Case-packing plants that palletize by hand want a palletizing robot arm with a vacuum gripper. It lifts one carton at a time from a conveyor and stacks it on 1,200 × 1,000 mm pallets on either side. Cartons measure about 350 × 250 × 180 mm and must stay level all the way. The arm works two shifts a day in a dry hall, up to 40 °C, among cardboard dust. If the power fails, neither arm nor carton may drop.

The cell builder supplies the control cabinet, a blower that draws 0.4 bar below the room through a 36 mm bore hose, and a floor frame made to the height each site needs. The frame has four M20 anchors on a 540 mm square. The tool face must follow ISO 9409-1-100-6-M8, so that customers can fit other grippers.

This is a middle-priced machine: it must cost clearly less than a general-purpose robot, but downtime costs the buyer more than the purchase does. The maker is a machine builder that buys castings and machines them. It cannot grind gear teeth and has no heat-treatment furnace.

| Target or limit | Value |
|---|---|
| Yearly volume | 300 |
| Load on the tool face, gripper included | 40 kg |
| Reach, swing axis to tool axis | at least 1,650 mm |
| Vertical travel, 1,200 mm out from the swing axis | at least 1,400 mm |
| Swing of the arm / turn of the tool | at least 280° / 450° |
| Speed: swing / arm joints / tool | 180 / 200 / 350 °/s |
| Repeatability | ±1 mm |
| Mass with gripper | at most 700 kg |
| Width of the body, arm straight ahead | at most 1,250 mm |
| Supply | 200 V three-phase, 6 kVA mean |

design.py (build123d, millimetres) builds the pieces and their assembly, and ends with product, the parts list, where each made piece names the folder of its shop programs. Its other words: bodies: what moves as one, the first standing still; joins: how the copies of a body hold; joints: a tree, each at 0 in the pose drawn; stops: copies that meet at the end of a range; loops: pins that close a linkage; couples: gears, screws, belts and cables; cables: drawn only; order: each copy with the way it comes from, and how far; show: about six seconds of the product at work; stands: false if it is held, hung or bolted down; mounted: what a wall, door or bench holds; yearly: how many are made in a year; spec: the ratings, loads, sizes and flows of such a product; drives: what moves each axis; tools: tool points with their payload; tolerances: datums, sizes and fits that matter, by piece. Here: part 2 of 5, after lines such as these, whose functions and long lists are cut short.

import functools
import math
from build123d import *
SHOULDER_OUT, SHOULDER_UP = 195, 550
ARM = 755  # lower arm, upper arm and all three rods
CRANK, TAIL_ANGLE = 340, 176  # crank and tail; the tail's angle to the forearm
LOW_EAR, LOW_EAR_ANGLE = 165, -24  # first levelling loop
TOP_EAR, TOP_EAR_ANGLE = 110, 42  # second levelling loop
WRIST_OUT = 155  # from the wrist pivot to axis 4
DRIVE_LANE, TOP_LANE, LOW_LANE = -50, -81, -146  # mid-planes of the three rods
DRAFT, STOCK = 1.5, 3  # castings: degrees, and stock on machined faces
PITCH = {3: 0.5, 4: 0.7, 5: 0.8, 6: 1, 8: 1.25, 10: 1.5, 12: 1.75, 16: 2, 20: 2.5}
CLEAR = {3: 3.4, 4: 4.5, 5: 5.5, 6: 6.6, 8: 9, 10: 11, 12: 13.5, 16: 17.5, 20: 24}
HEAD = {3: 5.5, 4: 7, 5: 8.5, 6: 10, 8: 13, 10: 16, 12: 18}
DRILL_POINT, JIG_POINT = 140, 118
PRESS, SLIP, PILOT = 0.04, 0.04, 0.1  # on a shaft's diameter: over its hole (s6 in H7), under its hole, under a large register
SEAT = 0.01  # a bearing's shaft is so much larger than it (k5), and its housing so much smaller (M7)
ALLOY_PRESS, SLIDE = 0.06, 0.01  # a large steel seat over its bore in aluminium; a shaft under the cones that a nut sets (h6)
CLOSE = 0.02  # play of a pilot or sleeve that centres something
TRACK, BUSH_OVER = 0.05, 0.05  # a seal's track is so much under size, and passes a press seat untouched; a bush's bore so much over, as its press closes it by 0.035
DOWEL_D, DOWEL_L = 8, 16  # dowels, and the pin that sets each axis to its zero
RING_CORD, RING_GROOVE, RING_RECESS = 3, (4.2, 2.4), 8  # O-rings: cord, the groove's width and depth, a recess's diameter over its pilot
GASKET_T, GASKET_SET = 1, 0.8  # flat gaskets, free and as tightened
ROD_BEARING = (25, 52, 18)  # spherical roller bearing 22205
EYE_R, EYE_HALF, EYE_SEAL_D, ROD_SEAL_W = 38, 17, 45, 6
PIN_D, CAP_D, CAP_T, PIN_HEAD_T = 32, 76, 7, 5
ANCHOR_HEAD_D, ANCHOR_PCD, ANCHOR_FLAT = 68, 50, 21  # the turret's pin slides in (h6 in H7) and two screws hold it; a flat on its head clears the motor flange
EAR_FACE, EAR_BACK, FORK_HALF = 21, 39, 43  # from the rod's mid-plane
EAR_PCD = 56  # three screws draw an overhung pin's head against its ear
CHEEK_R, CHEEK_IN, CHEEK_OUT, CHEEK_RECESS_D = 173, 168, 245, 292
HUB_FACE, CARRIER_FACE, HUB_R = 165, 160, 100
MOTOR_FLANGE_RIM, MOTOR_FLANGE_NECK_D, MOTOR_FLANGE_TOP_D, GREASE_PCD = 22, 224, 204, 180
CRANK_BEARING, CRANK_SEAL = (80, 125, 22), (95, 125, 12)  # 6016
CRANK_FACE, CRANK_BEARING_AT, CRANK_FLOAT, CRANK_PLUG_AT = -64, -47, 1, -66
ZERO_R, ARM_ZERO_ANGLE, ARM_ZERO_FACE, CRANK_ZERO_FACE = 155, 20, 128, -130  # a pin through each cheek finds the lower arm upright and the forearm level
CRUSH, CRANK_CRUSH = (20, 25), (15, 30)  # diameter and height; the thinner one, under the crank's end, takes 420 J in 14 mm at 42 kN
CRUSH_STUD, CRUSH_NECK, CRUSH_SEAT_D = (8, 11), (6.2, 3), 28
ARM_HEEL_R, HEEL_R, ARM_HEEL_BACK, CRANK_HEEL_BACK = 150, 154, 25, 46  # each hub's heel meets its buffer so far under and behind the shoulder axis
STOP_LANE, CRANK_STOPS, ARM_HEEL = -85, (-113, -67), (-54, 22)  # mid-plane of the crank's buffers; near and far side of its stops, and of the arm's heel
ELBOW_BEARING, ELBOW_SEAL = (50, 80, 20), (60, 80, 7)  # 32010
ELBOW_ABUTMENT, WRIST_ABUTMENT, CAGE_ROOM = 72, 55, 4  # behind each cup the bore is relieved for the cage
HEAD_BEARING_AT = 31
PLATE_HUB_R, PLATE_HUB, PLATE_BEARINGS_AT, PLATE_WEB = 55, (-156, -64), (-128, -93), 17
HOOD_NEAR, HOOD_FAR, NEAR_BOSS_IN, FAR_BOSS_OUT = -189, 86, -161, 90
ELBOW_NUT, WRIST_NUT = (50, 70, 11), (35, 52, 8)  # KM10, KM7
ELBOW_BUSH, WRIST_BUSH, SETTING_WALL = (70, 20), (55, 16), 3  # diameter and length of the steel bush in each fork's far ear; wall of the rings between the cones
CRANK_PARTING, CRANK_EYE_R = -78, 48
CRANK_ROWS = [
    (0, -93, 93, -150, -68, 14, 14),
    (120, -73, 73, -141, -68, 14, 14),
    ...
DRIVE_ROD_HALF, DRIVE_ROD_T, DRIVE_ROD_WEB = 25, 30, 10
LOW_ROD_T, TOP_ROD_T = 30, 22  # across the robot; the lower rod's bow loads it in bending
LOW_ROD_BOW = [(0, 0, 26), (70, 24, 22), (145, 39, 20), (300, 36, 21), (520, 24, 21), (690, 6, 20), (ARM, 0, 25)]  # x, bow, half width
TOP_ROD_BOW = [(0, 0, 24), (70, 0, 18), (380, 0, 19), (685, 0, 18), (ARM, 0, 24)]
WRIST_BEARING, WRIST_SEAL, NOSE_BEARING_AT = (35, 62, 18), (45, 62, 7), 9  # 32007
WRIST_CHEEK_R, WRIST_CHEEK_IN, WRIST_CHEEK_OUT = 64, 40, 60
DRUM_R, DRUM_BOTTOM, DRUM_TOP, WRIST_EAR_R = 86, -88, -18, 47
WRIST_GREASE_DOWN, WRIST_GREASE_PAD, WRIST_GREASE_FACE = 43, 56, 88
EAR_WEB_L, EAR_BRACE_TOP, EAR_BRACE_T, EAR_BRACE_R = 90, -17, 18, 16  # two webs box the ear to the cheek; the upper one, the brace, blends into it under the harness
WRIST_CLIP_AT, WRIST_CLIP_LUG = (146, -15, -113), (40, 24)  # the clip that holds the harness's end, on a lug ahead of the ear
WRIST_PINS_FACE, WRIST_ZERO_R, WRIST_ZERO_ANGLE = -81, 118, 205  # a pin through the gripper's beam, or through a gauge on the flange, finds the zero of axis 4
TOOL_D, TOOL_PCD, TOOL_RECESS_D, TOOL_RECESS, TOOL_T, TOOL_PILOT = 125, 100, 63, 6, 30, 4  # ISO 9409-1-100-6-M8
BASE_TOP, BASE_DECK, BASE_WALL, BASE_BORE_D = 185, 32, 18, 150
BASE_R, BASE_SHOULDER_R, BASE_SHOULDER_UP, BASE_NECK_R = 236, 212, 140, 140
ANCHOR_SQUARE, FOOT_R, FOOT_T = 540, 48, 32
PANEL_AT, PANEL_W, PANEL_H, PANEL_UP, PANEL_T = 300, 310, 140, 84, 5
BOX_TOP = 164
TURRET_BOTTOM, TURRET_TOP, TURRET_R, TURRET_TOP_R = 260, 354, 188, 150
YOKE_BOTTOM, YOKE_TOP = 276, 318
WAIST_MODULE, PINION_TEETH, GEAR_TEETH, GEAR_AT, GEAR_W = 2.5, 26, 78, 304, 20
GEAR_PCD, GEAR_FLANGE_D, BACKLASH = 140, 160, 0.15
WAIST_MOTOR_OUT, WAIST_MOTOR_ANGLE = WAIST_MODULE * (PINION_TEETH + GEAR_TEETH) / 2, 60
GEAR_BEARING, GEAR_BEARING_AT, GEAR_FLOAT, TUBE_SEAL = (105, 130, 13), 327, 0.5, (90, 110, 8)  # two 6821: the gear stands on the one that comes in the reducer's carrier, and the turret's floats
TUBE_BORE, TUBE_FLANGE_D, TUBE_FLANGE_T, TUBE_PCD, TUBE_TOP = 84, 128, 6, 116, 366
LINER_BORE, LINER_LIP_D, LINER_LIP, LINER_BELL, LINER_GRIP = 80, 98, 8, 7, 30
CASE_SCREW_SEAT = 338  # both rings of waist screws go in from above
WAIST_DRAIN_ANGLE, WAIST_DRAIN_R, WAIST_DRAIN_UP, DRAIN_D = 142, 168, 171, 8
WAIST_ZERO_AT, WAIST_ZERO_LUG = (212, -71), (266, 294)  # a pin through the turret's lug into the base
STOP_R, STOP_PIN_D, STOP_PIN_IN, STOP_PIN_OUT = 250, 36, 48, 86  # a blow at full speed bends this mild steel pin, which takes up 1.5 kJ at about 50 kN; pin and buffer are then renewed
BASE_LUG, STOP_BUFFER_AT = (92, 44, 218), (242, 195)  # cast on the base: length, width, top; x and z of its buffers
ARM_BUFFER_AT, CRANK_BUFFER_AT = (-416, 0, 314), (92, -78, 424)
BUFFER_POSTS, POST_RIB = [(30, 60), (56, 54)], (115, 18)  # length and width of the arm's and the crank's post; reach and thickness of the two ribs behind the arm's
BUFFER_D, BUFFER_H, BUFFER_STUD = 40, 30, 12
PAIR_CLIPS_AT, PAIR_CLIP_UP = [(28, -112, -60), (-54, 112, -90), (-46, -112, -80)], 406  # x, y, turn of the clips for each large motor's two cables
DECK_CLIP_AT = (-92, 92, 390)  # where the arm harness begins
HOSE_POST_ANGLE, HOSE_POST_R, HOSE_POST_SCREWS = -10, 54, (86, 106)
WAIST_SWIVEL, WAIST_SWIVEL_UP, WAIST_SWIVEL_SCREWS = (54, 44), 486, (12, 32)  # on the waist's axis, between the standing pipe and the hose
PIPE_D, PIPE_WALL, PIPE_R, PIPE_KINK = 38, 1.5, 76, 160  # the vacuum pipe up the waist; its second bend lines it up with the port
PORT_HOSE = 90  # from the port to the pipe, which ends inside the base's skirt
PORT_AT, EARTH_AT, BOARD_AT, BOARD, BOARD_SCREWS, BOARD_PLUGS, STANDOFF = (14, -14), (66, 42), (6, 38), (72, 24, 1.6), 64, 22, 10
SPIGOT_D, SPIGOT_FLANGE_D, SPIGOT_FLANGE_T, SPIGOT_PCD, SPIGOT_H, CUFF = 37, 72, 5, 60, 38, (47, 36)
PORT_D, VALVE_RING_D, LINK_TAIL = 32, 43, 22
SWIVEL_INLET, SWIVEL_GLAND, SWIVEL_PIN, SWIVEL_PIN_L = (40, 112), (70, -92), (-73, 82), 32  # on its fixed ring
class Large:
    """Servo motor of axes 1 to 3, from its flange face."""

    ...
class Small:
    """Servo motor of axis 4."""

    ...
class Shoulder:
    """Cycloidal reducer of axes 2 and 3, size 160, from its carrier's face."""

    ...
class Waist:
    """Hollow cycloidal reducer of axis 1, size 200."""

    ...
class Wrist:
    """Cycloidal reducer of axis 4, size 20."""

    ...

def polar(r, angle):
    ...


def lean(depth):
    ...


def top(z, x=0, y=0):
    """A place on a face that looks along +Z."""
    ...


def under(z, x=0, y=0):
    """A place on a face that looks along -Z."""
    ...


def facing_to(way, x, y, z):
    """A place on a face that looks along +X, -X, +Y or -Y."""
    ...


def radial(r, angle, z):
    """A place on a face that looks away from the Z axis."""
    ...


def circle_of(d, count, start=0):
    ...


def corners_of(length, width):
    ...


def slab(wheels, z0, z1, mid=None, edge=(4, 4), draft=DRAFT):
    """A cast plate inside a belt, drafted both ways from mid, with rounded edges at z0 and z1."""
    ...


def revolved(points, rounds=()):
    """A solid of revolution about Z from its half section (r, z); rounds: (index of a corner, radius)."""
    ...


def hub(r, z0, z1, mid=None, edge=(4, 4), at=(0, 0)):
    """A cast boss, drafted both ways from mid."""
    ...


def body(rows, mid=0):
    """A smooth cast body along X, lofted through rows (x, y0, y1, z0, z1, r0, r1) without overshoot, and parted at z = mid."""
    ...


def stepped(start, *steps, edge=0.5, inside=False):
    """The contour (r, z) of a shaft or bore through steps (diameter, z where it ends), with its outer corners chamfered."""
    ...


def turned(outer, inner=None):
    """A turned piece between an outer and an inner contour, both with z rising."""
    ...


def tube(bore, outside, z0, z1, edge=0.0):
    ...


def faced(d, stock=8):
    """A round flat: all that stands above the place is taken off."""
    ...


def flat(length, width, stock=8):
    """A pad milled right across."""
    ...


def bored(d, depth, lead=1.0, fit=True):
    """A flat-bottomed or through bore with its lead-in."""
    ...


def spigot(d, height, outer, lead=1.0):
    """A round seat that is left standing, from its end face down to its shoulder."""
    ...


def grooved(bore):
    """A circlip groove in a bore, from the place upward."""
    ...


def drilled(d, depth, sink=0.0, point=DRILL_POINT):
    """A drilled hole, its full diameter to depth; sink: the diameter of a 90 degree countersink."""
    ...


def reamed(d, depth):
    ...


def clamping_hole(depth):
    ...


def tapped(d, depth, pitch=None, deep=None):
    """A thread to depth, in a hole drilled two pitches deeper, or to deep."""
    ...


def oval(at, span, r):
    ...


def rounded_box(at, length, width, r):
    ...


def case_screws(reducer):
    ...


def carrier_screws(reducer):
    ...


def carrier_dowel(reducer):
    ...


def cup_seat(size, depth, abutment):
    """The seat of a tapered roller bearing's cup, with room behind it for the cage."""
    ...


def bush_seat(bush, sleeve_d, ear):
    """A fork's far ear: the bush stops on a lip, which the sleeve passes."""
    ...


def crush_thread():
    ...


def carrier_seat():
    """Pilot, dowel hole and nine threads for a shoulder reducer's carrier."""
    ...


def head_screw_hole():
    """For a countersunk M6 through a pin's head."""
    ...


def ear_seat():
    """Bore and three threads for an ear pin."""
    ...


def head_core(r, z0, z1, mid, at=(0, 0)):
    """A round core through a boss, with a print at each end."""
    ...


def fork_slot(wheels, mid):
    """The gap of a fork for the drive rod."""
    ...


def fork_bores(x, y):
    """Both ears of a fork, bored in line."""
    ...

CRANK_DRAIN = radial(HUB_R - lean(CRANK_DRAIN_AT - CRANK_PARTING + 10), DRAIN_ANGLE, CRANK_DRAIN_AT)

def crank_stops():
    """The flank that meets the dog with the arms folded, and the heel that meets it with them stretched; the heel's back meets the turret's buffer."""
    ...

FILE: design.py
@functools.cache
def crank_outside():
    mid = CRANK_PARTING
    with BuildPart() as crank:
        add(body(CRANK_ROWS, mid))
        add(hub(HUB_R, -HUB_FACE - STOCK, CRANK_FACE - 1, mid, (3, 4)))
        add(hub(CRANK_SEAL[0] / 2 + STOCK + 1, mid, CRANK_BEARING_AT + STOCK, mid, (0, 2)))
        add(hub(CRANK_BEARING[0] / 2 + STOCK + 1.5, mid, CRANK_BEARING_AT + CRANK_BEARING[2] + 2 + STOCK, mid, (0, 2)))
        add(hub(CRANK_EYE_R, DRIVE_LANE - FORK_HALF - STOCK, DRIVE_LANE + FORK_HALF + STOCK, mid, at=(CRANK, 0)))
        add([slab(corners, *CRANK_STOPS, mid, (3, 3)) for corners in crank_stops()])
        add(hub(54, -HUB_FACE - 10, mid - 8, -HUB_FACE - 10, (0, 12)), mode=Mode.SUBTRACT)
        add(hub(22, CRANK_PLUG_AT, 0, 0, (10, 0)), mode=Mode.SUBTRACT)
    return crank.part


def crank_cores():
    return [fork_slot([(CRANK + 40, -60, 45), (CRANK + 48, 48, 32), (CRANK - 150, -66, 22)], DRIVE_LANE - EAR_FACE),
            slab([(118, 0, 56), (166, 0, 40)], -108, -40, -40, (12, 0))]


def make_crank():
    end = CRANK_BEARING_AT + CRANK_BEARING[2] + 2
    with BuildPart() as crank:
        add(crank_outside())
        add(crank_cores(), mode=Mode.SUBTRACT)
        with Locations(under(-HUB_FACE)):
            carrier_seat()
        with Locations(top(end)):
            faced(CRANK_SEAL[0] + 12)
            spigot(CRANK_BEARING[0] + SEAT, end - CRANK_BEARING_AT, CRANK_SEAL[0] + 20)
        with Locations(top(CRANK_BEARING_AT)):
            spigot(CRANK_SEAL[0], CRANK_BEARING_AT - CRANK_FACE, CRANK_SEAL[0] + 20)
        fork_bores(CRANK, 0)
        with Locations(under(CRANK_ZERO_FACE, ZERO_R)):
            faced(20)
            reamed(DOWEL_D, 12)
        with Locations(top(CRANK_FACE + 2), top(CRANK_FACE + 2, 125, 28), top(CRANK_FACE + 2, 180, -14)):
            clamping_hole(80)
        with Locations(top(CRANK_PLUG_AT)):  # the first of them opens into the reducer's grease, and is plugged
            tapped(10, 12, 1, 22)
        with Locations(CRANK_DRAIN):
            tapped(10, 12, 1, 52)
    return crank.part


# ---------------------------------------------------------------- rods
def rod_eyes():
    for x in (0, ARM):
        add(hub(EYE_R, -EYE_HALF - STOCK, EYE_HALF + STOCK, edge=(3, 3), at=(x, 0)))


def rod_cores():
    return [head_core(EYE_SEAL_D / 2 - STOCK, -EYE_HALF, EYE_HALF, 0, (x, 0)) for x in (0, ARM)]


@functools.cache
def drive_rod_outside():
    with BuildPart() as rod:
        add(slab(oval((ARM / 2, 0), ARM, DRIVE_ROD_HALF), -DRIVE_ROD_T / 2, DRIVE_ROD_T / 2, edge=(5, 5)))
        flute = slab(oval((ARM / 2, 0), ARM - 210, DRIVE_ROD_HALF - 11), DRIVE_ROD_WEB / 2, DRIVE_ROD_T, DRIVE_ROD_T, (7, 0))
        add([flute, flute.moved(Rot(180, 0, 0))], mode=Mode.SUBTRACT)
        rod_eyes()
    return rod.part


def level_rod_outside(bow, thick):
    with BuildPart() as rod:
        add(body([(x, -y - half, -y + half, -thick / 2, thick / 2, 8, 8) for x, y, half in bow]))
        rod_eyes()
    return rod.part


def machined_rod(outside, bow):
    with BuildPart() as rod:
        add(outside)
        add(rod_cores(), mode=Mode.SUBTRACT)
        with Locations(under(-EYE_HALF), under(-EYE_HALF, ARM)):
            faced(2 * EYE_R + 2)
            bored(EYE_SEAL_D, EYE_HALF - ROD_BEARING[2] / 2 + 1, 0.5)
        with Locations(top(EYE_HALF), top(EYE_HALF, ARM)):
            faced(2 * EYE_R + 2)
            bored(ROD_BEARING[1] - SEAT, EYE_HALF + ROD_BEARING[2] / 2)
            with Locations(top(ROD_BEARING[2] / 2 - EYE_HALF)):
                grooved(ROD_BEARING[1])
        with Locations([top(EYE_HALF, x, -y) for x, y, _ in (bow[1], bow[-2])]):
            clamping_hole(2 * EYE_HALF)
    return rod.part


def make_drive_rod():
    return machined_rod(drive_rod_outside(), TOP_ROD_BOW)


def make_lower_levelling_rod():
    return machined_rod(level_rod_outside(LOW_ROD_BOW, LOW_ROD_T), LOW_ROD_BOW)


def make_upper_levelling_rod():
    return machined_rod(level_rod_outside(TOP_ROD_BOW, TOP_ROD_T), TOP_ROD_BOW)


# ---------------------------------------------------------------- elbow plate
LOW_EAR_AT, TOP_EAR_AT = polar(LOW_EAR, LOW_EAR_ANGLE), polar(TOP_EAR, TOP_EAR_ANGLE)
PLATE_NEAR, PLATE_FAR = LOW_LANE + EAR_FACE, TOP_LANE - EAR_FACE
PLATE_PARTING = (PLATE_NEAR + PLATE_FAR) / 2


@functools.cache
def elbow_plate_outside():
    mid = PLATE_PARTING
    with BuildPart() as plate:
        add(slab([(0, 0, PLATE_HUB_R - 6), (*LOW_EAR_AT, 36), (*TOP_EAR_AT, 34)], mid - PLATE_WEB / 2, mid + PLATE_WEB / 2))
        add(hub(PLATE_HUB_R, PLATE_HUB[0] - STOCK, PLATE_HUB[1] + STOCK, mid, (3, 3)))
        add(hub(45, PLATE_NEAR - STOCK, PLATE_FAR + STOCK, mid, (3, 3), LOW_EAR_AT))
        add(hub(41, TOP_LANE - EAR_BACK - 2 - STOCK, PLATE_FAR + STOCK, mid, (3, 3), TOP_EAR_AT))
    return plate.part


def elbow_plate_cores():
    return [head_core(32, *PLATE_HUB, PLATE_PARTING)]


def make_elbow_plate():
    with BuildPart() as plate:
        add(elbow_plate_outside())
        add(elbow_plate_cores(), mode=Mode.SUBTRACT)
        with Locations(under(PLATE_HUB[0])):
            faced(2 * PLATE_HUB_R + 2)
            cup_seat(ELBOW_BEARING, PLATE_BEARINGS_AT[0] - PLATE_HUB[0], ELBOW_ABUTMENT)
        with Locations(top(PLATE_HUB[1])):
            faced(2 * PLATE_HUB_R + 2)
            cup_seat(ELBOW_BEARING, PLATE_HUB[1] - PLATE_BEARINGS_AT[1], ELBOW_ABUTMENT)
        with Locations(under(PLATE_NEAR, *LOW_EAR_AT), top(PLATE_FAR, *LOW_EAR_AT)):
            faced(92)
        with Locations(top(PLATE_FAR, *LOW_EAR_AT)):
            bored(CAP_D + 1, PLATE_FAR - LOW_LANE - EAR_BACK, lead=0, fit=False)
        with Locations(top(PLATE_FAR, *TOP_EAR_AT)):
            faced(84)
        with Locations(under(TOP_LANE - EAR_BACK, *TOP_EAR_AT)):
            faced(84)
        with Locations(top(LOW_LANE + EAR_BACK, *LOW_EAR_AT), under(TOP_LANE - EAR_BACK, *TOP_EAR_AT)):
            ear_seat()
        with Locations(top(PLATE_FAR, 122, 8), top(PLATE_FAR, 72, -52)):
            clamping_hole(PLATE_FAR - PLATE_NEAR)
    return plate.part


# ---------------------------------------------------------------- wrist housing
WRIST_DRIVE = facing_to("+Y", WRIST_OUT, 0, 0)
WRIST_GREASE = top(WRIST_GREASE_FACE, WRIST_OUT, -WRIST_GREASE_DOWN)  # the inlet; the outlet is in the tool flange
WRIST_CLIP = facing_to("+Y", *WRIST_CLIP_AT) * Rot(-DRAFT, 0, 0) * Rot(0, 0, 180)
WRIST_PINS = [WRIST_DRIVE * under(WRIST_PINS_FACE, *at) for at in (SWIVEL_PIN, polar(WRIST_ZERO_R, WRIST_ZERO_ANGLE))]


def ear_web(y, height, r):
    return slab(rounded_box((TOP_EAR_AT[0] + 3, y), EAR_WEB_L, height, r), TOP_LANE - EAR_BACK + STOCK, -50, -50, (0, 0))


def ear_brace():
    with BuildPart() as brace:
        add(ear_web(EAR_BRACE_TOP + EAR_BRACE_R / 2, 2 * EAR_BRACE_T + EAR_BRACE_R, EAR_BRACE_T / 2))
        with BuildSketch(Plane.YZ):
            with Locations((EAR_BRACE_TOP, TOP_LANE - EAR_FACE)):
                RectangleRounded(EAR_WEB_L, EAR_WEB_L, EAR_BRACE_R, align=Align.MIN)
        extrude(amount=WRIST_OUT, mode=Mode.SUBTRACT)
    return brace.part


@functools.cache
def wrist_outside():
    x, y = TOP_EAR_AT
    near, far, low = TOP_LANE - EAR_BACK - STOCK, TOP_LANE - EAR_FACE, DRUM_BOTTOM + 2
    with BuildPart() as wrist:
        add(slab([(0, 0, WRIST_CHEEK_R), (20, low + 34, 32), (WRIST_OUT - 10, low + 12, 10), (WRIST_OUT - 10, DRUM_TOP - 14, 10), (104, 20, -36)],
                 -WRIST_CHEEK_OUT - STOCK, WRIST_CHEEK_OUT + STOCK, 0, (6, 6)))
        add(hub(DRUM_R, DRUM_BOTTOM - STOCK, DRUM_TOP + STOCK, DRUM_BOTTOM - STOCK, (0, 8)).moved(WRIST_DRIVE))
        add(slab([(x, y, WRIST_EAR_R), (x - 33, low + 14, 14), (x + 39, low + 14, 14)], near, far, far, (5, 3)))
        add([ear_web(low + 20, 34, 11), ear_brace()])
        add(slab(rounded_box((WRIST_OUT, (DRUM_BOTTOM + DRUM_TOP) / 2), WRIST_GREASE_PAD, 50, 8), DRUM_R - 12, WRIST_GREASE_FACE, DRUM_R - 12, (0, 1.5)))
        (x, y, z), (length, depth), root = WRIST_CLIP_AT, WRIST_CLIP_LUG, 14 - DRUM_R
        add(slab(rounded_box((x - 7, y + lean(z - root) - depth / 2), length, depth, 4), near + 0.5, root, root, (1.5, 0)))
    return wrist.part


def wrist_cores():
    with BuildPart() as fork:
        add(slab([(-40, -75, 55), (52, -100, 18), (64, 80, 20), (-40, 50, 55)], -WRIST_CHEEK_IN, WRIST_CHEEK_IN, 0, (0, 0)))
    half = [(0, DRUM_BOTTOM - 30), (Wrist.case_d / 2 - 4, DRUM_BOTTOM - 30), (Wrist.case_d / 2 - 4, DRUM_TOP - 14), (26, DRUM_TOP - 14), (26, DRUM_TOP + 30), (0, DRUM_TOP + 30)]
    return [fork.part, revolved(half, [(2, 5)]).moved(WRIST_DRIVE)]


def motor_seat(motor, turn=45):
    """Recess for the O-ring, pilot and four threads for a servo motor."""
    bored(motor.pilot + RING_RECESS, RING_GROOVE[1], 0, False)
    with Locations(top(-RING_GROOVE[1])):
        bored(motor.pilot, motor.pilot_h + 2 - RING_GROOVE[1], 0.5)
    with Locations(circle_of(motor.pcd, 4, turn)):
        tapped(motor.screw, 2 * motor.screw)


def make_wrist_housing():
    with BuildPart() as wrist:
        add(wrist_outside())
        add(wrist_cores(), mode=Mode.SUBTRACT)
        with Locations(under(-WRIST_CHEEK_OUT)):
            faced(68)
            bored(WRIST_SEAL[0], WRIST_CHEEK_OUT - WRIST_CHEEK_IN + 2)
        with Locations(top(WRIST_CHEEK_OUT)):
            faced(84)
            bush_seat(WRIST_BUSH, WRIST_SEAL[0], WRIST_CHEEK_OUT - WRIST_CHEEK_IN)
        with Locations(under(TOP_LANE - EAR_BACK, *TOP_EAR_AT)):
            faced(CAP_D + 4)
            ear_seat()
        with Locations(WRIST_DRIVE * top(DRUM_TOP)):
            faced(142, 12)
            motor_seat(Small)
        with Locations(WRIST_DRIVE * under(DRUM_BOTTOM)):
            faced(2 * DRUM_R + 2)
            bored(Wrist.case_d, 34)
            with Locations(case_screws(Wrist)):
                tapped(6, 17)
        with Locations(WRIST_GREASE):
            tapped(10, 12, 1, 44)
        with Locations(WRIST_PINS):
            faced(15)
            reamed(DOWEL_D, DOWEL_L - 1)
        with Locations(top(WRIST_CHEEK_OUT + STOCK, 6, -60), under(-WRIST_CHEEK_OUT - STOCK, 6, -60), under(TOP_LANE - EAR_BACK - STOCK, TOP_EAR_AT[0], 14)):
            clamping_hole(30)
        with Locations(facing_to("-Y", 60, DRUM_BOTTOM, -84), facing_to("-Y", 104, DRUM_BOTTOM, -90)):
            clamping_hole(76)
        with Locations(WRIST_CLIP):
            tapped(8, 15)
    return wrist.part


# ---------------------------------------------------------------- turret
SHOULDER = Plane((-SHOULDER_OUT, 0, SHOULDER_UP), x_dir=(-1, 0, 0), z_dir=(0, 1, 0)).location
WAIST_MOTOR = Rot(0, 0, WAIST_MOTOR_ANGLE) * Pos(WAIST_MOTOR_OUT, 0, TURRET_TOP)
WAIST_MOTOR_AT, GREASE_AT = polar(WAIST_MOTOR_OUT, WAIST_MOTOR_ANGLE), polar(118, 195)
HEEL_POSTS = [Pos(ARM_HEEL_BACK - CRUSH[1] - SHOULDER_OUT, 0), Pos(CRANK_HEEL_BACK + CRUSH[1] - SHOULDER_OUT, STOP_LANE) * Rot(0, 0, 180)]
HEEL_BUFFERS = [post * facing_to("+X", 0, 0, SHOULDER_UP - r) for post, r in zip(HEEL_POSTS, (ARM_HEEL_R, HEEL_R))]
PAIR_CLIPS, DECK_CLIP = [top(PAIR_CLIP_UP, x, y) * Rot(0, 0, turn) for x, y, turn in PAIR_CLIPS_AT], Pos(DECK_CLIP_AT) * Rot(0, 0, 180)
ANCHOR, ANCHOR_SCREWS = SHOULDER * Pos(*LOW_EAR_AT) * Rot(0, 0, LOW_EAR_ANGLE), circle_of(ANCHOR_PCD, 2, 90)
HOSE_POST_FEET = [polar(r, HOSE_POST_ANGLE) for r in HOSE_POST_SCREWS]


def cheek():
    """The far cheek, about the shoulder axis."""
    foot = YOKE_BOTTOM - SHOULDER_UP
    with BuildPart() as side:
        add(slab([(0, 0, CHEEK_R), (-135, foot + 32, 30), (95, foot + 32, 30), (*LOW_EAR_AT, 44)], CHEEK_IN, CHEEK_OUT, CHEEK_IN, (4, 12)))
        add(slab(rounded_box((0, CHEEK_R - 7), 80, 16, 4), CHEEK_IN, CHEEK_IN + 30, CHEEK_IN, (0, 0)))  # the casting stands on it to be machined
        add(slab([(-134, -138, 12), (-128, foot + 42, 14), (86, foot + 42, 14), (138, -135, 12), (0, 0, -CHEEK_R)], CHEEK_IN + 24, CHEEK_OUT + 5, CHEEK_OUT + 5, (8, 0)), mode=Mode.SUBTRACT)
    return side.part


@functools.cache
def turret_outside():
    reach, deck = CHEEK_IN + 14, TURRET_TOP - 3
    with BuildPart() as turret:
        add([cheek().moved(SHOULDER), cheek().mirror(Plane.XY).moved(SHOULDER)])
        add(slab([(0, 0, TURRET_R - 6), (-70, reach - 20, 24), (-285, reach - 20, 24), (ARM_BUFFER_AT[0] + 10, 0, 44), (-285, 20 - reach, 24), (-70, 20 - reach, 24)],
                 YOKE_BOTTOM + 6, YOKE_TOP, edge=(8, 8)))
        add(revolved([(0, TURRET_BOTTOM - STOCK), (TURRET_R, TURRET_BOTTOM - STOCK), (TURRET_R - 1, GEAR_AT - 6), (TURRET_TOP_R, deck), (0, deck)], [(2, 20), (3, 10)]))
        add(hub(104, YOKE_TOP - 4, deck - 1, YOKE_TOP + 16, (12, 5), WAIST_MOTOR_AT))
        add(hub(54, GEAR_AT - 24, YOKE_TOP, YOKE_TOP, (0, 0), WAIST_MOTOR_AT))
        pads = [(WAIST_MOTOR_AT, 76), ((0, 0), 62), (GREASE_AT, 11), *((tuple((WAIST_MOTOR * at).position)[:2], 14) for at in circle_of(Large.pcd, 4, 45))]
        add([hub(r, deck - 8, TURRET_TOP + STOCK, deck - 8, (0, 0), at) for at, r in pads])
        x, y, z = CRANK_BUFFER_AT
        add(hub(26, TURRET_TOP - 10, z + STOCK, TURRET_TOP - 10, (0, 4), (x, y)))
        add(hub(40, TURRET_BOTTOM - STOCK, YOKE_TOP - 10, YOKE_TOP - 10, (4, 0), (-STOP_R, 0)))
        add([hub(14, GEAR_AT, CASE_SCREW_SEAT + STOCK, GEAR_AT, (0, 0)).moved(at) for at in case_screws(Waist)])
        post_top, (rib_reach, rib_t) = SHOULDER_UP - HEEL_R + CRUSH_SEAT_D / 2 + 1, POST_RIB
        for at, (length, width) in zip(HEEL_POSTS, BUFFER_POSTS):  # formed by a core
            add(slab(rounded_box((-length / 2, 0), length, width, 4), GEAR_AT, post_top, GEAR_AT, (0, 2), 0).moved(at))
        rib = slab([(-20, post_top - 9, 6), (-rib_reach, YOKE_TOP - 8, 6), (-20, YOKE_TOP - 8, 6)], -rib_t / 2, rib_t / 2, edge=(3, 3), draft=0)
        add([rib.moved(HEEL_POSTS[0] * facing_to("-Y", 0, way * (BUFFER_POSTS[0][1] - rib_t - 2) / 2, 0)) for way in (-1, 1)])
        add([hub(13, deck - 12, clip.position.Z, deck - 12, (0, 2), tuple(clip.position)[:2]) for clip in (*PAIR_CLIPS, DECK_CLIP)])
        add(slab([(*at, 15) for at in HOSE_POST_FEET], deck - 8, TURRET_TOP, deck - 8, (0, 0)))
        add(slab([(*(0.7 * v for v in WAIST_ZERO_AT), 24), (*WAIST_ZERO_AT, 14)], *WAIST_ZERO_LUG, edge=(3, 3)))
    return turret.part


def turret_cores():
    gears = [(0, TURRET_BOTTOM - 35), (Waist.case_d / 2 - STOCK, TURRET_BOTTOM - 35), (Waist.case_d / 2 - STOCK, GEAR_AT - 5), (106, GEAR_AT - 5), (106, GEAR_BEARING_AT + 1),
             (48, GEAR_BEARING_AT + 1), (48, TURRET_TOP + 35), (0, TURRET_TOP + 35)]
    bore, recess, seat, end = Shoulder.case_d / 2 - STOCK, CHEEK_RECESS_D / 2, CARRIER_FACE + Shoulder.seat + STOCK, CHEEK_OUT + 30
    half = [(bore, seat), (recess, seat), (recess + 1, end), (0, end)]
    pinion = hub(39, GEAR_AT - 13, TURRET_TOP + 35, GEAR_AT - 13, (0, 0), WAIST_MOTOR_AT)
    return [revolved(gears) + pinion, revolved([*((r, -z) for r, z in half[::-1]), *half]).moved(SHOULDER), tube(0, PIN_D - 2 * STOCK, -end, end).moved(SHOULDER * Pos(*LOW_EAR_AT))]


def make_turret():
    seat = CARRIER_FACE + Shoulder.seat
    with BuildPart() as turret:
        add(turret_outside())
        add(turret_cores(), mode=Mode.SUBTRACT)
        with Locations(SHOULDER * top(seat), SHOULDER * under(-seat)):
            faced(CHEEK_RECESS_D - 6)
            bored(Shoulder.case_d, seat - CHEEK_IN + 2)
            with Locations(case_screws(Shoulder)):
                tapped(12, 25)
        with Locations(ANCHOR * under(STOCK - CHEEK_OUT)):
            faced(ANCHOR_HEAD_D + 2)
            bored(PIN_D, CHEEK_OUT - CHEEK_IN)
            with Locations(ANCHOR_SCREWS):
                tapped(6, 17)
        with Locations([SHOULDER * facing_to("+Y", 0, CHEEK_R + 1, way * (CHEEK_IN + 15)) for way in (-1, 1)]):  # for the eyebolts by which the robot is lifted
            tapped(16, 28)
        with Locations(under(TURRET_BOTTOM)):
            faced(Waist.flange_d + 7, 12)
            bored(Waist.case_d, 18)
        with Locations([top(CASE_SCREW_SEAT) * at for at in case_screws(Waist)]):
            faced(HEAD[12] + 3, 20)
            drilled(CLEAR[12], CASE_SCREW_SEAT - TURRET_BOTTOM + 1)
        with Locations(under(GEAR_BEARING_AT + 1)):
            bored(GEAR_BEARING[1] + 2 * SEAT, GEAR_BEARING[2] - 1 + GEAR_FLOAT)
        with Locations(under(GEAR_BEARING_AT + GEAR_BEARING[2] + GEAR_FLOAT)):
            bored(GEAR_BEARING[1] - 6, 1, 0, False)
        with Locations(under(TURRET_BOTTOM, -STOP_R)):
            faced(86)
            bored(STOP_PIN_D, STOP_PIN_IN)
        with Locations(top(YOKE_TOP, -STOP_R)):
            drilled(CLEAR[8], YOKE_TOP - TURRET_BOTTOM - STOP_PIN_IN + 1)
        with Locations(WAIST_MOTOR):
            faced(156)
            with Locations(circle_of(Large.pcd, 4, 45)):
                faced(32)
            motor_seat(Large)
        with Locations(top(TURRET_TOP)):
            faced(128)
            bored(TUBE_SEAL[1], TUBE_SEAL[2])
        with Locations(top(TURRET_TOP, *GREASE_AT)):
            faced(26)
            tapped(10, 12, 1, TURRET_TOP - GEAR_AT + 8)
        with Locations(Pos(CRANK_BUFFER_AT)):
            faced(56)
            crush_thread()
        with Locations(Pos(ARM_BUFFER_AT)):
            faced(CRUSH_SEAT_D + 2)
            crush_thread()
        with Locations(HEEL_BUFFERS):
            crush_thread()
        with Locations(*PAIR_CLIPS, DECK_CLIP):
            tapped(8, 17)
        with Locations([top(TURRET_TOP, *at) for at in HOSE_POST_FEET]):
            tapped(6, 13)
        with Locations(top(WAIST_ZERO_LUG[1], *WAIST_ZERO_AT)):
            reamed(DOWEL_D, WAIST_ZERO_LUG[1] - WAIST_ZERO_LUG[0] + 1)
        with Locations(SHOULDER * top(CHEEK_OUT, *polar(ZERO_R, 90 + ARM_ZERO_ANGLE)), SHOULDER * under(-CHEEK_OUT, *polar(ZERO_R, TAIL_ANGLE))):
            reamed(DOWEL_D, CHEEK_OUT - CHEEK_IN + 1)
        with Locations([top(YOKE_TOP, x, way * y) for x, y in ((-350, 60), (-205, 125)) for way in (-1, 1)]):
            clamping_hole(YOKE_TOP - YOKE_BOTTOM)
        with Locations([SHOULDER * side(way * (CHEEK_IN + 26), *at) for side, way in ((top, 1), (under, -1)) for at in ((-62, -188), (-13, -215), (110, -160))]):
            clamping_hole(27)
    return turret.part


# ---------------------------------------------------------------- base
PANEL = facing_to("+X", PANEL_AT, 0, PANEL_UP) * Rot(0, 0, 90)
PANEL_SCREWS = corners_of(PANEL_W - 20, PANEL_H - 18) + corners_of((PANEL_W - 20) / 3, PANEL_H - 18)
ANCHORS = corners_of(ANCHOR_SQUARE, ANCHOR_SQUARE)
STOP_BUFFERS = [Pos(STOP_BUFFER_AT[0], 0) * radial(BASE_LUG[1] / 2 - lean(STOP_BUFFER_AT[1] - BOX_TOP), angle, STOP_BUFFER_AT[1]) * Rot(0, -DRAFT, 0) for angle in (90, -90)]
WAIST_DRAIN, CARRIER_DRAIN = radial(WAIST_DRAIN_R, WAIST_DRAIN_ANGLE, WAIST_DRAIN_UP), Pos(*polar(Waist.carrier_pcd / 2, WAIST_DRAIN_ANGLE))
BASE_RECESS, SOLE = 5, 4  # the skirt stands clear of the floor


@functools.cache
def base_outside():
    reach, neck = ANCHOR_SQUARE / math.sqrt(2), BASE_TOP + BASE_RECESS + STOCK
    with BuildPart() as base:
        add(revolved([(0, SOLE), (BASE_R + 22, SOLE), (BASE_R + 21, 24), (BASE_R, 26), (BASE_SHOULDER_R, BASE_SHOULDER_UP), (BASE_NECK_R + 1, neck - 20), (BASE_NECK_R, neck), (0, neck)],
                     [(2, 5), (3, 10), (4, 30), (5, 8)]))
        gusset = [Wire.make_polygon([(x, way * half, z) for way, half, z in ((-1, 12, 10), (1, 12, 10), (1, 12 - lean(high), high), (-1, 12 - lean(high), high))])
                  for x, high in ((BASE_SHOULDER_R - 30, BASE_SHOULDER_UP), (reach - 40, FOOT_T))]
        with PolarLocations(0, 4, 45):
            add(slab([(BASE_R - 40, 0, 95), (reach, 0, FOOT_R)], SOLE, FOOT_T + STOCK, SOLE, (0, 6)))
            add(hub(FOOT_R - 4, -STOCK, SOLE + 2, SOLE + 2, (2, 0), (reach, 0)))
            add(Solid.make_loft(gusset, True))
        add(slab(rounded_box(((PANEL_AT + 8 + 90) / 2, 0), PANEL_AT + 8 - 90, PANEL_W + 36, 14), SOLE, BOX_TOP + STOCK, SOLE, (0, 8)))
        add(slab(rounded_box((STOP_R, 0), *BASE_LUG[:2], 8), BOX_TOP, BASE_LUG[2], BOX_TOP, (0, 3)))
        add(slab(rounded_box((WAIST_DRAIN_R - 22, 0), 44, 32, 6), BASE_SHOULDER_UP + 12, BASE_TOP - 1, BASE_SHOULDER_UP + 12, (0, 3)).moved(Rot(0, 0, WAIST_DRAIN_ANGLE)))
        with Locations(PANEL):
            Box(PANEL_W + 60, PANEL_H + 60, 20, align=(Align.CENTER, Align.CENTER, Align.MIN), mode=Mode.SUBTRACT)
    return base.part


def base_cores():
    w, deck = BASE_WALL, BASE_TOP - BASE_DECK - STOCK
    with BuildPart() as room:
        add(revolved([(0, -40), (BASE_R - w + 6, -40), (BASE_R - w, 20), (BASE_SHOULDER_R - w + 2, BASE_SHOULDER_UP - 14), (BASE_NECK_R - 4, deck), (BASE_BORE_D / 2, deck),
                      (BASE_BORE_D / 2 - 2, BASE_TOP + 40), (0, BASE_TOP + 40)], [(3, 16)]))
        add(slab(rounded_box((0, 0), PANEL_W - 40, PANEL_H - 34, 8), -180, 45, edge=(0, 0), draft=0).moved(PANEL))
    return [room.part]

def make_base():
    with BuildPart() as base:
        add(base_outside())
        add(base_cores(), mode=Mode.SUBTRACT)
        with Locations([at * under(0) for at in ANCHORS]):
            faced(2 * FOOT_R - 4)
        with Locations(top(BASE_TOP + BASE_RECESS)):
            faced(2 * BASE_NECK_R + 4)
            bored(Waist.carrier_d, BASE_RECESS)
        with Locations([top(BASE_TOP) * at for at in carrier_screws(Waist)]):
            tapped(12, 25)
        with Locations(top(BASE_TOP) * carrier_dowel(Waist)):
            reamed(DOWEL_D, DOWEL_L / 2 + 1)
        with Locations(top(BASE_TOP) * CARRIER_DRAIN):
            drilled(DRAIN_D, BASE_TOP - WAIST_DRAIN_UP + 5, point=JIG_POINT)
        with Locations(WAIST_DRAIN):
            tapped(10, 12, 1, WAIST_DRAIN_R - Waist.carrier_pcd / 2 + 1)
        with Locations(STOP_BUFFERS):
            tapped(10, BUFFER_STUD + 3)
        with Locations(top(BOX_TOP + STOCK, *WAIST_ZERO_AT)):
            reamed(DOWEL_D, DOWEL_L)
        with Locations([top(FOOT_T) * at for at in ANCHORS]):
            faced(48)
            drilled(CLEAR[20], FOOT_T + 2 * STOCK, CLEAR[20] + 1)
        with Locations([PANEL * at for at in PANEL_SCREWS]):
            tapped(6, 14)
        with Locations([top(FOOT_T + STOCK, x * (ANCHOR_SQUARE / 2 - 62), y * (ANCHOR_SQUARE / 2 - 8)) for x in (-1, 1) for y in (-1, 1)]):
            clamping_hole(FOOT_T + 3 * STOCK)
    return base.part


# ================================================================ pins, shafts and sleeves
def fork_pin_contour():
    return stepped(-FORK_HALF - PIN_HEAD_T, (CAP_D, -FORK_HALF), (PIN_D + PRESS, -EAR_FACE), *rod_seat(FORK_HALF - 0.5), edge=1)


def ear_pin_contour():
    return stepped(-EAR_BACK - PIN_HEAD_T, (CAP_D, -EAR_BACK), (PIN_D + PRESS, -EAR_FACE), *rod_seat(), edge=1)


ANCHOR_BACK = CHEEK_OUT - STOCK + LOW_LANE


def anchor_pin_contour():
    return stepped(-ANCHOR_BACK - PIN_HEAD_T, (ANCHOR_HEAD_D, -ANCHOR_BACK), (PIN_D - SLIDE, -EAR_FACE), *rod_seat(), edge=1)


def rod_seat(end=EAR_FACE - 1.5):
    """A pin's last two steps: the seal's track and the bearing's seat."""
    return (PIN_D - TRACK, -ROD_BEARING[2] / 2), (ROD_BEARING[0] + SEAT, end)


def with_end_thread(outer, inner=None, d=8, depth=20):
    with BuildPart() as pin:
        add(turned(outer, inner))
        with Locations(top(outer[-1][1])):
            tapped(d, depth)
    return pin.part


def make_fork_pin():
    return with_end_thread(fork_pin_contour())


def make_ear_pin():
    with BuildPart() as pin:
        add(with_end_thread(ear_pin_contour()))
        with Locations([under(-EAR_BACK - PIN_HEAD_T) * at for at in circle_of(EAR_PCD, 3)]):
            head_screw_hole()
    return pin.part


def make_anchor_pin():
    with BuildPart() as pin:
        add(with_end_thread(anchor_pin_contour()))
        with Locations([under(-ANCHOR_BACK - PIN_HEAD_T) * at for at in ANCHOR_SCREWS]):
            head_screw_hole()
        with Locations(facing_to("-X", -ANCHOR_FLAT, 0, -ANCHOR_BACK - PIN_HEAD_T / 2)):
            flat(PIN_HEAD_T + 2, ANCHOR_HEAD_D, ANCHOR_HEAD_D / 2 - ANCHOR_FLAT + 1)
    return pin.part


def sleeve_contours(bore, outside, z0, z1):
    return stepped(z0, (outside, z1)), stepped(z0, (bore, z1), inside=True)


SLEEVES = {  # bore, outside, from, to
    "Fork sleeve": (ROD_BEARING[0] + SEAT + CLOSE, PIN_D + PRESS, ROD_BEARING[2] / 2, FORK_HALF + 0.6),
    "Ear sleeve": (ROD_BEARING[0] + 0.1, PIN_D - SLIP, ROD_BEARING[2] / 2, EAR_FACE - 1),
    "Elbow spacer": (ELBOW_BEARING[0] + 0.1, ELBOW_SEAL[0] - SLIP, PLATE_BEARINGS_AT[1] + ELBOW_BEARING[2], -HEAD_BEARING_AT - ELBOW_BEARING[2]),
    "Elbow sleeve": (ELBOW_BEARING[0] + CLOSE, ELBOW_SEAL[0] - SLIDE, HEAD_BEARING_AT + ELBOW_BEARING[2], FAR_BOSS_OUT + 2),
    "Wrist sleeve": (WRIST_BEARING[0] + CLOSE, WRIST_SEAL[0] - SLIDE, NOSE_BEARING_AT + WRIST_BEARING[2], WRIST_CHEEK_OUT + 2),
    "Elbow bush": (ELBOW_SEAL[0] + BUSH_OVER, ELBOW_BUSH[0] + ALLOY_PRESS, FAR_BOSS_OUT - ELBOW_BUSH[1], FAR_BOSS_OUT),
    "Wrist bush": (WRIST_SEAL[0] + BUSH_OVER, WRIST_BUSH[0] + ALLOY_PRESS, WRIST_CHEEK_OUT - WRIST_BUSH[1], WRIST_CHEEK_OUT),
    # Each setting ring is ground to the gap gauged between its two cones, less 0.02, which preloads them with about 2 kN once the nut is tight
    "Elbow setting ring": (ELBOW_BEARING[0] + 0.1, ELBOW_BEARING[0] + 2 * SETTING_WALL, -HEAD_BEARING_AT, HEAD_BEARING_AT),
    "Plate setting ring": (ELBOW_BEARING[0] + 0.1, ELBOW_BEARING[0] + 2 * SETTING_WALL, *PLATE_BEARINGS_AT),
    "Wrist setting ring": (WRIST_BEARING[0] + 0.1, WRIST_BEARING[0] + 2 * SETTING_WALL, -NOSE_BEARING_AT, NOSE_BEARING_AT),
}


def sleeve(name):
    with BuildPart() as bush:
        add(turned(*sleeve_contours(*SLEEVES[name])))
    return bush.part


def make_fork_sleeve():
    return sleeve("Fork sleeve")


def make_ear_sleeve():
    return sleeve("Ear sleeve")


def make_elbow_spacer():
    return sleeve("Elbow spacer")


def make_elbow_sleeve():
    return sleeve("Elbow sleeve")


def make_wrist_sleeve():
    return sleeve("Wrist sleeve")


def make_elbow_bush():
    return sleeve("Elbow bush")


def make_wrist_bush():
    return sleeve("Wrist bush")


def make_elbow_setting_ring():
    return sleeve("Elbow setting ring")


def make_plate_setting_ring():
    return sleeve("Plate setting ring")


def make_wrist_setting_ring():
    return sleeve("Wrist setting ring")


def crush_contour(size):
    return stepped(-CRUSH_STUD[1], (CRUSH_STUD[0], 0), size, edge=0.8)


def crush_slug(size):
    """A slug on its own M8 stud, set with thread lock."""
    with BuildPart() as slug:
        add(turned(crush_contour(size)))
        add(tube(CRUSH_NECK[0], CRUSH_STUD[0] + 1, -CRUSH_NECK[1], 0), mode=Mode.SUBTRACT)
    return slug.part


def make_crush_buffer():
    return crush_slug(CRUSH)


def make_crank_crush_buffer():
    return crush_slug(CRANK_CRUSH)


def stop_pin_contour():
    return stepped(-STOP_PIN_OUT, (STOP_PIN_D - SLIP, STOP_PIN_IN), edge=1)


def make_stop_pin():
    return with_end_thread(stop_pin_contour())


def cap_contours(d, thickness, skirt=0.0, room=0.0, edge=1.5):
    """A cap for a countersunk M8, seated at z = 0; its skirt hangs round a nut."""
    hole, sink = CLEAR[8] / 2, 2.24 * 8 / 2 + 0.1
    inner = [(room / 2, -skirt), (room / 2, 0)] if skirt else []
    return stepped(-skirt, (d, thickness), edge=edge), [*inner, (hole, 0), (hole, thickness - sink + hole), (sink, thickness)]


ELBOW_END, WRIST_END = FAR_BOSS_OUT + 4 + ELBOW_NUT[2], WRIST_CHEEK_OUT + 4 + WRIST_NUT[2]
CAPS = {
    "Pivot cap": cap_contours(CAP_D, CAP_T),
    "Pinion washer": cap_contours(40, CAP_T, edge=0.5),
    "Elbow cap": cap_contours(88, CAP_T, ELBOW_END - FAR_BOSS_OUT - 0.5, ELBOW_NUT[1] + 4),
    "Wrist cap": cap_contours(CAP_D, CAP_T, WRIST_END - WRIST_CHEEK_OUT - 0.5, WRIST_NUT[1] + 4),
}


def cap(name):
    with BuildPart() as disc:
        add(turned(*CAPS[name]))
    return disc.part


def make_pivot_cap():
    return cap("Pivot cap")


def make_pinion_washer():
    return cap("Pinion washer")


def make_elbow_cap():
    return cap("Elbow cap")


def make_wrist_cap():
    return cap("Wrist cap")


def elbow_shaft_contour():
    d = ELBOW_BEARING[0]
    return stepped(HOOD_NEAR - 7, (96, HOOD_NEAR), (ELBOW_SEAL[0] + ALLOY_PRESS, NEAR_BOSS_IN), (ELBOW_SEAL[0] - TRACK, PLATE_BEARINGS_AT[0] - ELBOW_BEARING[2]),
                   (d - SLIDE, FAR_BOSS_OUT - 4), (d, ELBOW_END), edge=1)


def wrist_shaft_contour():
    d = WRIST_BEARING[0]
    return stepped(-WRIST_CHEEK_OUT - PIN_HEAD_T, (66, -WRIST_CHEEK_OUT), (WRIST_SEAL[0] + ALLOY_PRESS, -WRIST_CHEEK_IN), (WRIST_SEAL[0] - TRACK, -NOSE_BEARING_AT - WRIST_BEARING[2]),
                   (d - SLIDE, WRIST_CHEEK_OUT - 4), (d, WRIST_END), edge=1)


def make_elbow_shaft():
    return with_end_thread(elbow_shaft_contour())  # its end has M50 x 1.5


def make_wrist_shaft():
    return with_end_thread(wrist_shaft_contour())  # its end has M35 x 1.5


# ================================================================ gears and flanges
def teeth(module, count, backlash=BACKLASH):
    """The face of a 20 degree involute gear, with a tooth on +X."""
    pitch, pressure = module * count / 2, math.radians(20)
    base, root, tip = pitch * math.cos(pressure), pitch - 1.25 * module, pitch + module
    roll = lambda angle: math.tan(angle) - angle
    half = lambda r: math.degrees((math.pi * module / 2 - backlash) / (2 * pitch) + roll(pressure) - roll(math.acos(min(1, base / r))))
    low, edges = max(base, root + 0.3 * module), []
    radii = [low, (2 * low + tip) / 3, tip]
    foot = half(low) + math.degrees(0.12 * module / root)
    for k in range(count):
        at = 360 * k / count
        rise, fall = ([polar(r, at + way * half(r)) for r in radii] for way in (-1, 1))
        edges += [Edge.make_line(polar(root, at - foot), rise[0]), Edge.make_three_point_arc(*rise), Edge.make_line(rise[2], fall[2]), Edge.make_three_point_arc(*fall[::-1]),
                  Edge.make_line(fall[0], polar(root, at + foot)), Edge.make_line(polar(root, at + foot), polar(root, at + 360 / count - foot))]
    return Face(Wire(edges))


def toothed(module, count, z0, z1, turn=0.0):
    return Solid.extrude(teeth(module, count).moved(Pos(0, 0, z0) * Rot(0, 0, turn)), (0, 0, z1 - z0))


def keyway(motor, z0, z1):
    width, height, _ = motor.key
    return Solid.make_box(motor.stub_d / 2 + height / 2, width, z1 - z0).moved(Pos(0, -width / 2, z0))


PINION_AT, STUB_SHOULDER = GEAR_AT - 2 - TURRET_TOP, -5


def pinion_contours():
    return (stepped(PINION_AT, (WAIST_MODULE * (PINION_TEETH + 2), PINION_AT + GEAR_W + 4), (44, STUB_SHOULDER), edge=0),
            stepped(PINION_AT, (Large.stub_d, STUB_SHOULDER), inside=True))


def make_waist_pinion():
    with BuildPart() as pinion:
        add(toothed(WAIST_MODULE, PINION_TEETH, PINION_AT, PINION_AT + GEAR_W + 4))
        add(tube(0, 44, PINION_AT + 1, STUB_SHOULDER))
        add(turned(pinion_contours()[1]), mode=Mode.SUBTRACT)
        add(keyway(Large, PINION_AT, 0), mode=Mode.SUBTRACT)
    return pinion.part


GEAR_HUB_D, GEAR_HUB_H = 112, GEAR_BEARING_AT - GEAR_AT


def centre_gear_contours():
    return stepped(0, (WAIST_MODULE * (GEAR_TEETH + 2), GEAR_W), (GEAR_HUB_D, GEAR_HUB_H), edge=0), stepped(0, (GEAR_BEARING[0] + SLIP, GEAR_HUB_H), inside=True)


def counterbored(d, sunk, through):
    bored(HEAD[d] + 1, sunk, lead=0, fit=False)
    drilled(CLEAR[d], through)


def make_centre_gear():
    with BuildPart() as gear:
        add(toothed(WAIST_MODULE, GEAR_TEETH, 0, GEAR_W))
        add(tube(0, GEAR_HUB_D, 1, GEAR_HUB_H))
        add(turned(centre_gear_contours()[1]), mode=Mode.SUBTRACT)
        with Locations([top(GEAR_W) * at for at in circle_of(GEAR_PCD, 6)]):
            counterbored(6, 8, GEAR_W + 1)
    return gear.part


def cable_tube_contours():
    top_end, seat = TUBE_TOP - BASE_TOP, Waist.centre_d - SLIP
    return (stepped(-TUBE_FLANGE_T, (TUBE_FLANGE_D, 0), (seat, 12), (TUBE_SEAL[0], top_end), edge=1), stepped(-TUBE_FLANGE_T, (TUBE_BORE, top_end), edge=1.5, inside=True))


def make_cable_tube():
    with BuildPart() as pipe:
        add(turned(*cable_tube_contours()))
        with Locations([under(-TUBE_FLANGE_T) * at for at in circle_of(TUBE_PCD, 4, 45)]):
            drilled(CLEAR[6], TUBE_FLANGE_T + 1)
    return pipe.part


def cable_liner_contours():
    low, rim = -TUBE_FLANGE_T - LINER_LIP, TUBE_TOP - BASE_TOP
    free, bore = TUBE_BORE / 2 - 0.2, LINER_BORE / 2
    return ([(free - 0.5, low), (free, low + 0.5), (free, rim - LINER_GRIP - 3), *stepped(rim - LINER_GRIP, (TUBE_BORE + PILOT, rim), (LINER_LIP_D, rim + LINER_LIP))[1:]],
            [(bore + 1, low), (bore, low + 1), (bore, rim + LINER_LIP)])


def make_cable_liner():
    """Keeps the cables off the steel tube and both its rims."""
    with BuildPart() as liner:
        add(turned(*cable_liner_contours()))
        fillet(liner.faces().sort_by(Axis.Z)[-1].inner_wires()[0].edges(), LINER_BELL)
    return liner.part


PIPE_TOP, PIPE_END = WAIST_SWIVEL_UP - LINK_TAIL - 2, (PANEL * top(-GASKET_SET - SPIGOT_H - 2 - PORT_HOSE + CUFF[1], *PORT_AT)).position
PIPE_CORNERS = [Vector(0, 0, PIPE_TOP), Vector(0, 0, PIPE_END.Z), Vector(PIPE_KINK, PIPE_END.Y, PIPE_END.Z), PIPE_END]


def make_vacuum_pipe():
    """It stands still with the base, and the cables slide on its smooth wall."""
    with BuildPart() as pipe:
        with BuildLine():
            FilletPolyline(*PIPE_CORNERS, radius=PIPE_R)
        with BuildSketch(Plane.XY.offset(PIPE_TOP)):
            Circle(PIPE_D / 2)
            Circle(PIPE_D / 2 - PIPE_WALL, mode=Mode.SUBTRACT)
        sweep()
    return pipe.part


MOTOR_FLANGE_H = Shoulder.motor_at - Shoulder.top


def motor_flange_contours():
    rim, r, h = MOTOR_FLANGE_RIM, Shoulder.flange_d / 2, MOTOR_FLANGE_H
    outer = [(r - 1, 0), (r, 1), (r, rim - 1.5), (r - 1.5, rim), (MOTOR_FLANGE_NECK_D / 2, rim), (MOTOR_FLANGE_TOP_D / 2, h - 2), (MOTOR_FLANGE_TOP_D / 2 - 2, h)]
    inner = stepped(0, (Shoulder.case_d, Shoulder.end - Shoulder.top + 1), (198, 37), (132, 55), (98, h - Large.pilot_h - 2), (Large.pilot, h - RING_GROOVE[1]),
                    (Large.pilot + RING_RECESS, h), inside=True)
    return outer, inner


def make_motor_flange():
    with BuildPart() as flange:
        add(turned(*motor_flange_contours()))
        with Locations([top(MOTOR_FLANGE_RIM) * at for at in case_screws(Shoulder)]):
            drilled(CLEAR[12], MOTOR_FLANGE_RIM + 1)
        with Locations([top(MOTOR_FLANGE_H) * at for at in circle_of(Large.pcd, 4, 45)]):
            tapped(Large.screw, 2 * Large.screw)
        with Locations(top(MOTOR_FLANGE_H, GREASE_PCD / 2)):  # grease inlet
            tapped(10, 12, 1, 36)
    return flange.part


def tool_flange_contours():
    """The web between its two recesses keeps the reducer's grease in."""
    tool, carrier, floor = TOOL_RECESS_D / 2, Wrist.carrier_d / 2, TOOL_T - TOOL_PILOT
    return (stepped(0, (TOOL_D - SLIP, TOOL_T), edge=1),
            [(tool + 0.5, 0), (tool, 0.5), (tool, TOOL_RECESS), (0, TOOL_RECESS), (0, floor), (carrier, floor), (carrier, TOOL_T - 0.5), (carrier + 0.5, TOOL_T)])


TOOL_SUNK = 8.5


def make_tool_flange():
    """ISO 9409-1-100-6-M8."""
    with BuildPart() as flange:
        add(turned(*tool_flange_contours()))
        with Locations([under(0) * at for at in circle_of(TOOL_PCD, 6, 30)]):
            tapped(8, 14)
        with Locations(under(0, TOOL_PCD / 2)):
            reamed(DOWEL_D, 10)
        with Locations([under(TOOL_RECESS) * at for at in carrier_screws(Wrist)]):
            counterbored(Wrist.carrier_screw, TOOL_SUNK, TOOL_T - TOOL_RECESS - 2)
        with Locations(under(TOOL_RECESS)):  # grease outlet
            tapped(10, 12, 1, TOOL_T - TOOL_RECESS - 2)
        with Locations(top(TOOL_T - TOOL_PILOT) * carrier_dowel(Wrist)):
            reamed(DOWEL_D, DOWEL_L / 2 + 1)
    return flange.part


# ================================================================ servo motors
def octagon(motor, inset=0.0):
    """Corners of a motor's section: a square, cut back at its corners to clear the flange screws."""
    a = motor.side / 2 - inset
    b = (motor.corner - inset) * math.sqrt(2) - a
    return [(a, b), (b, a), (-b, a), (-a, b), (-a, -b), (-b, -a), (b, -a), (a, -b)]


def octagon_wheels(motor, r, inset=0.0):
    return [(x, y, r) for x, y in octagon(motor, inset + r)]


def ties(motor):
    return corners_of(2 * motor.tie_at[0], 2 * motor.tie_at[1])


def cap_screws(motor):
    return corners_of(2 * motor.tie_at[1], 2 * motor.tie_at[0])


def brake_screws(motor):
    return circle_of(motor.brake_pcd, 3, 30)


def sockets(motor):
    """Power and signal socket, each on a side of its own."""
    return [radial(motor.side / 2, angle, motor.socket_at) for angle in (0, 90)]


def front_shield_outside(m):
    reach = m.pcd / 2 / math.sqrt(2)
    with BuildPart() as shield:
        add(slab(rounded_box((0, 0), m.side, m.side, m.side / 2 - reach), -m.pilot_h - STOCK, m.plate + STOCK, -m.pilot_h - STOCK, (0, 1.5)))
        add(slab(octagon_wheels(m, 4, 1), m.plate - 2, m.stack_at + STOCK, m.plate - 2, (0, 1.5)))
        add(hub(m.register / 2 - STOCK, m.front_at + m.front[2] + m.collar + STOCK, m.stack_at + 10, m.stack_at + 10, (2, 0)), mode=Mode.SUBTRACT)
    return shield.part


def front_shield(m):
    floor = m.front_at + m.front[2] + m.collar
    with BuildPart() as shield:
        add(front_shield_outside(m))
        with Locations(under(-m.pilot_h)):
            faced(1.5 * m.side)
            spigot(m.pilot - PILOT, m.pilot_h, 1.42 * m.side, 0.5)
            bored(m.seal[1], m.front_at - 2 + m.pilot_h, 0.5)
        with Locations(top(m.stack_at)):
            faced(1.2 * m.side)
            bored(m.register, m.stack_at - floor, 0.5)
            with Locations(ties(m)):
                tapped(m.tie, m.tie_l - (m.rear_end - m.tie_sunk - m.stack_at) + 2 * PITCH[m.tie])
        with Locations(top(floor)):
            bored(m.front[1] - m.front_fit, m.front[2] + m.collar, 0.5)
        with Locations(top(floor - m.collar)):
            grooved(m.front[1])
        with Locations(top(m.front_at)):
            bored(m.seal[1] - 2, 4, 0, False)
        with Locations([top(m.plate) * at for at in circle_of(m.pcd, 4, 45)]):
            faced(HEAD[m.screw] + 2)
            drilled(CLEAR[m.screw], m.plate + 1)
    return shield.part


def rear_shield_profile(m):
    """The extruded section and its bore."""
    return octagon(m), brake_pilot(m) - 3


def brake_pilot(m):
    return m.rear[1] - 8
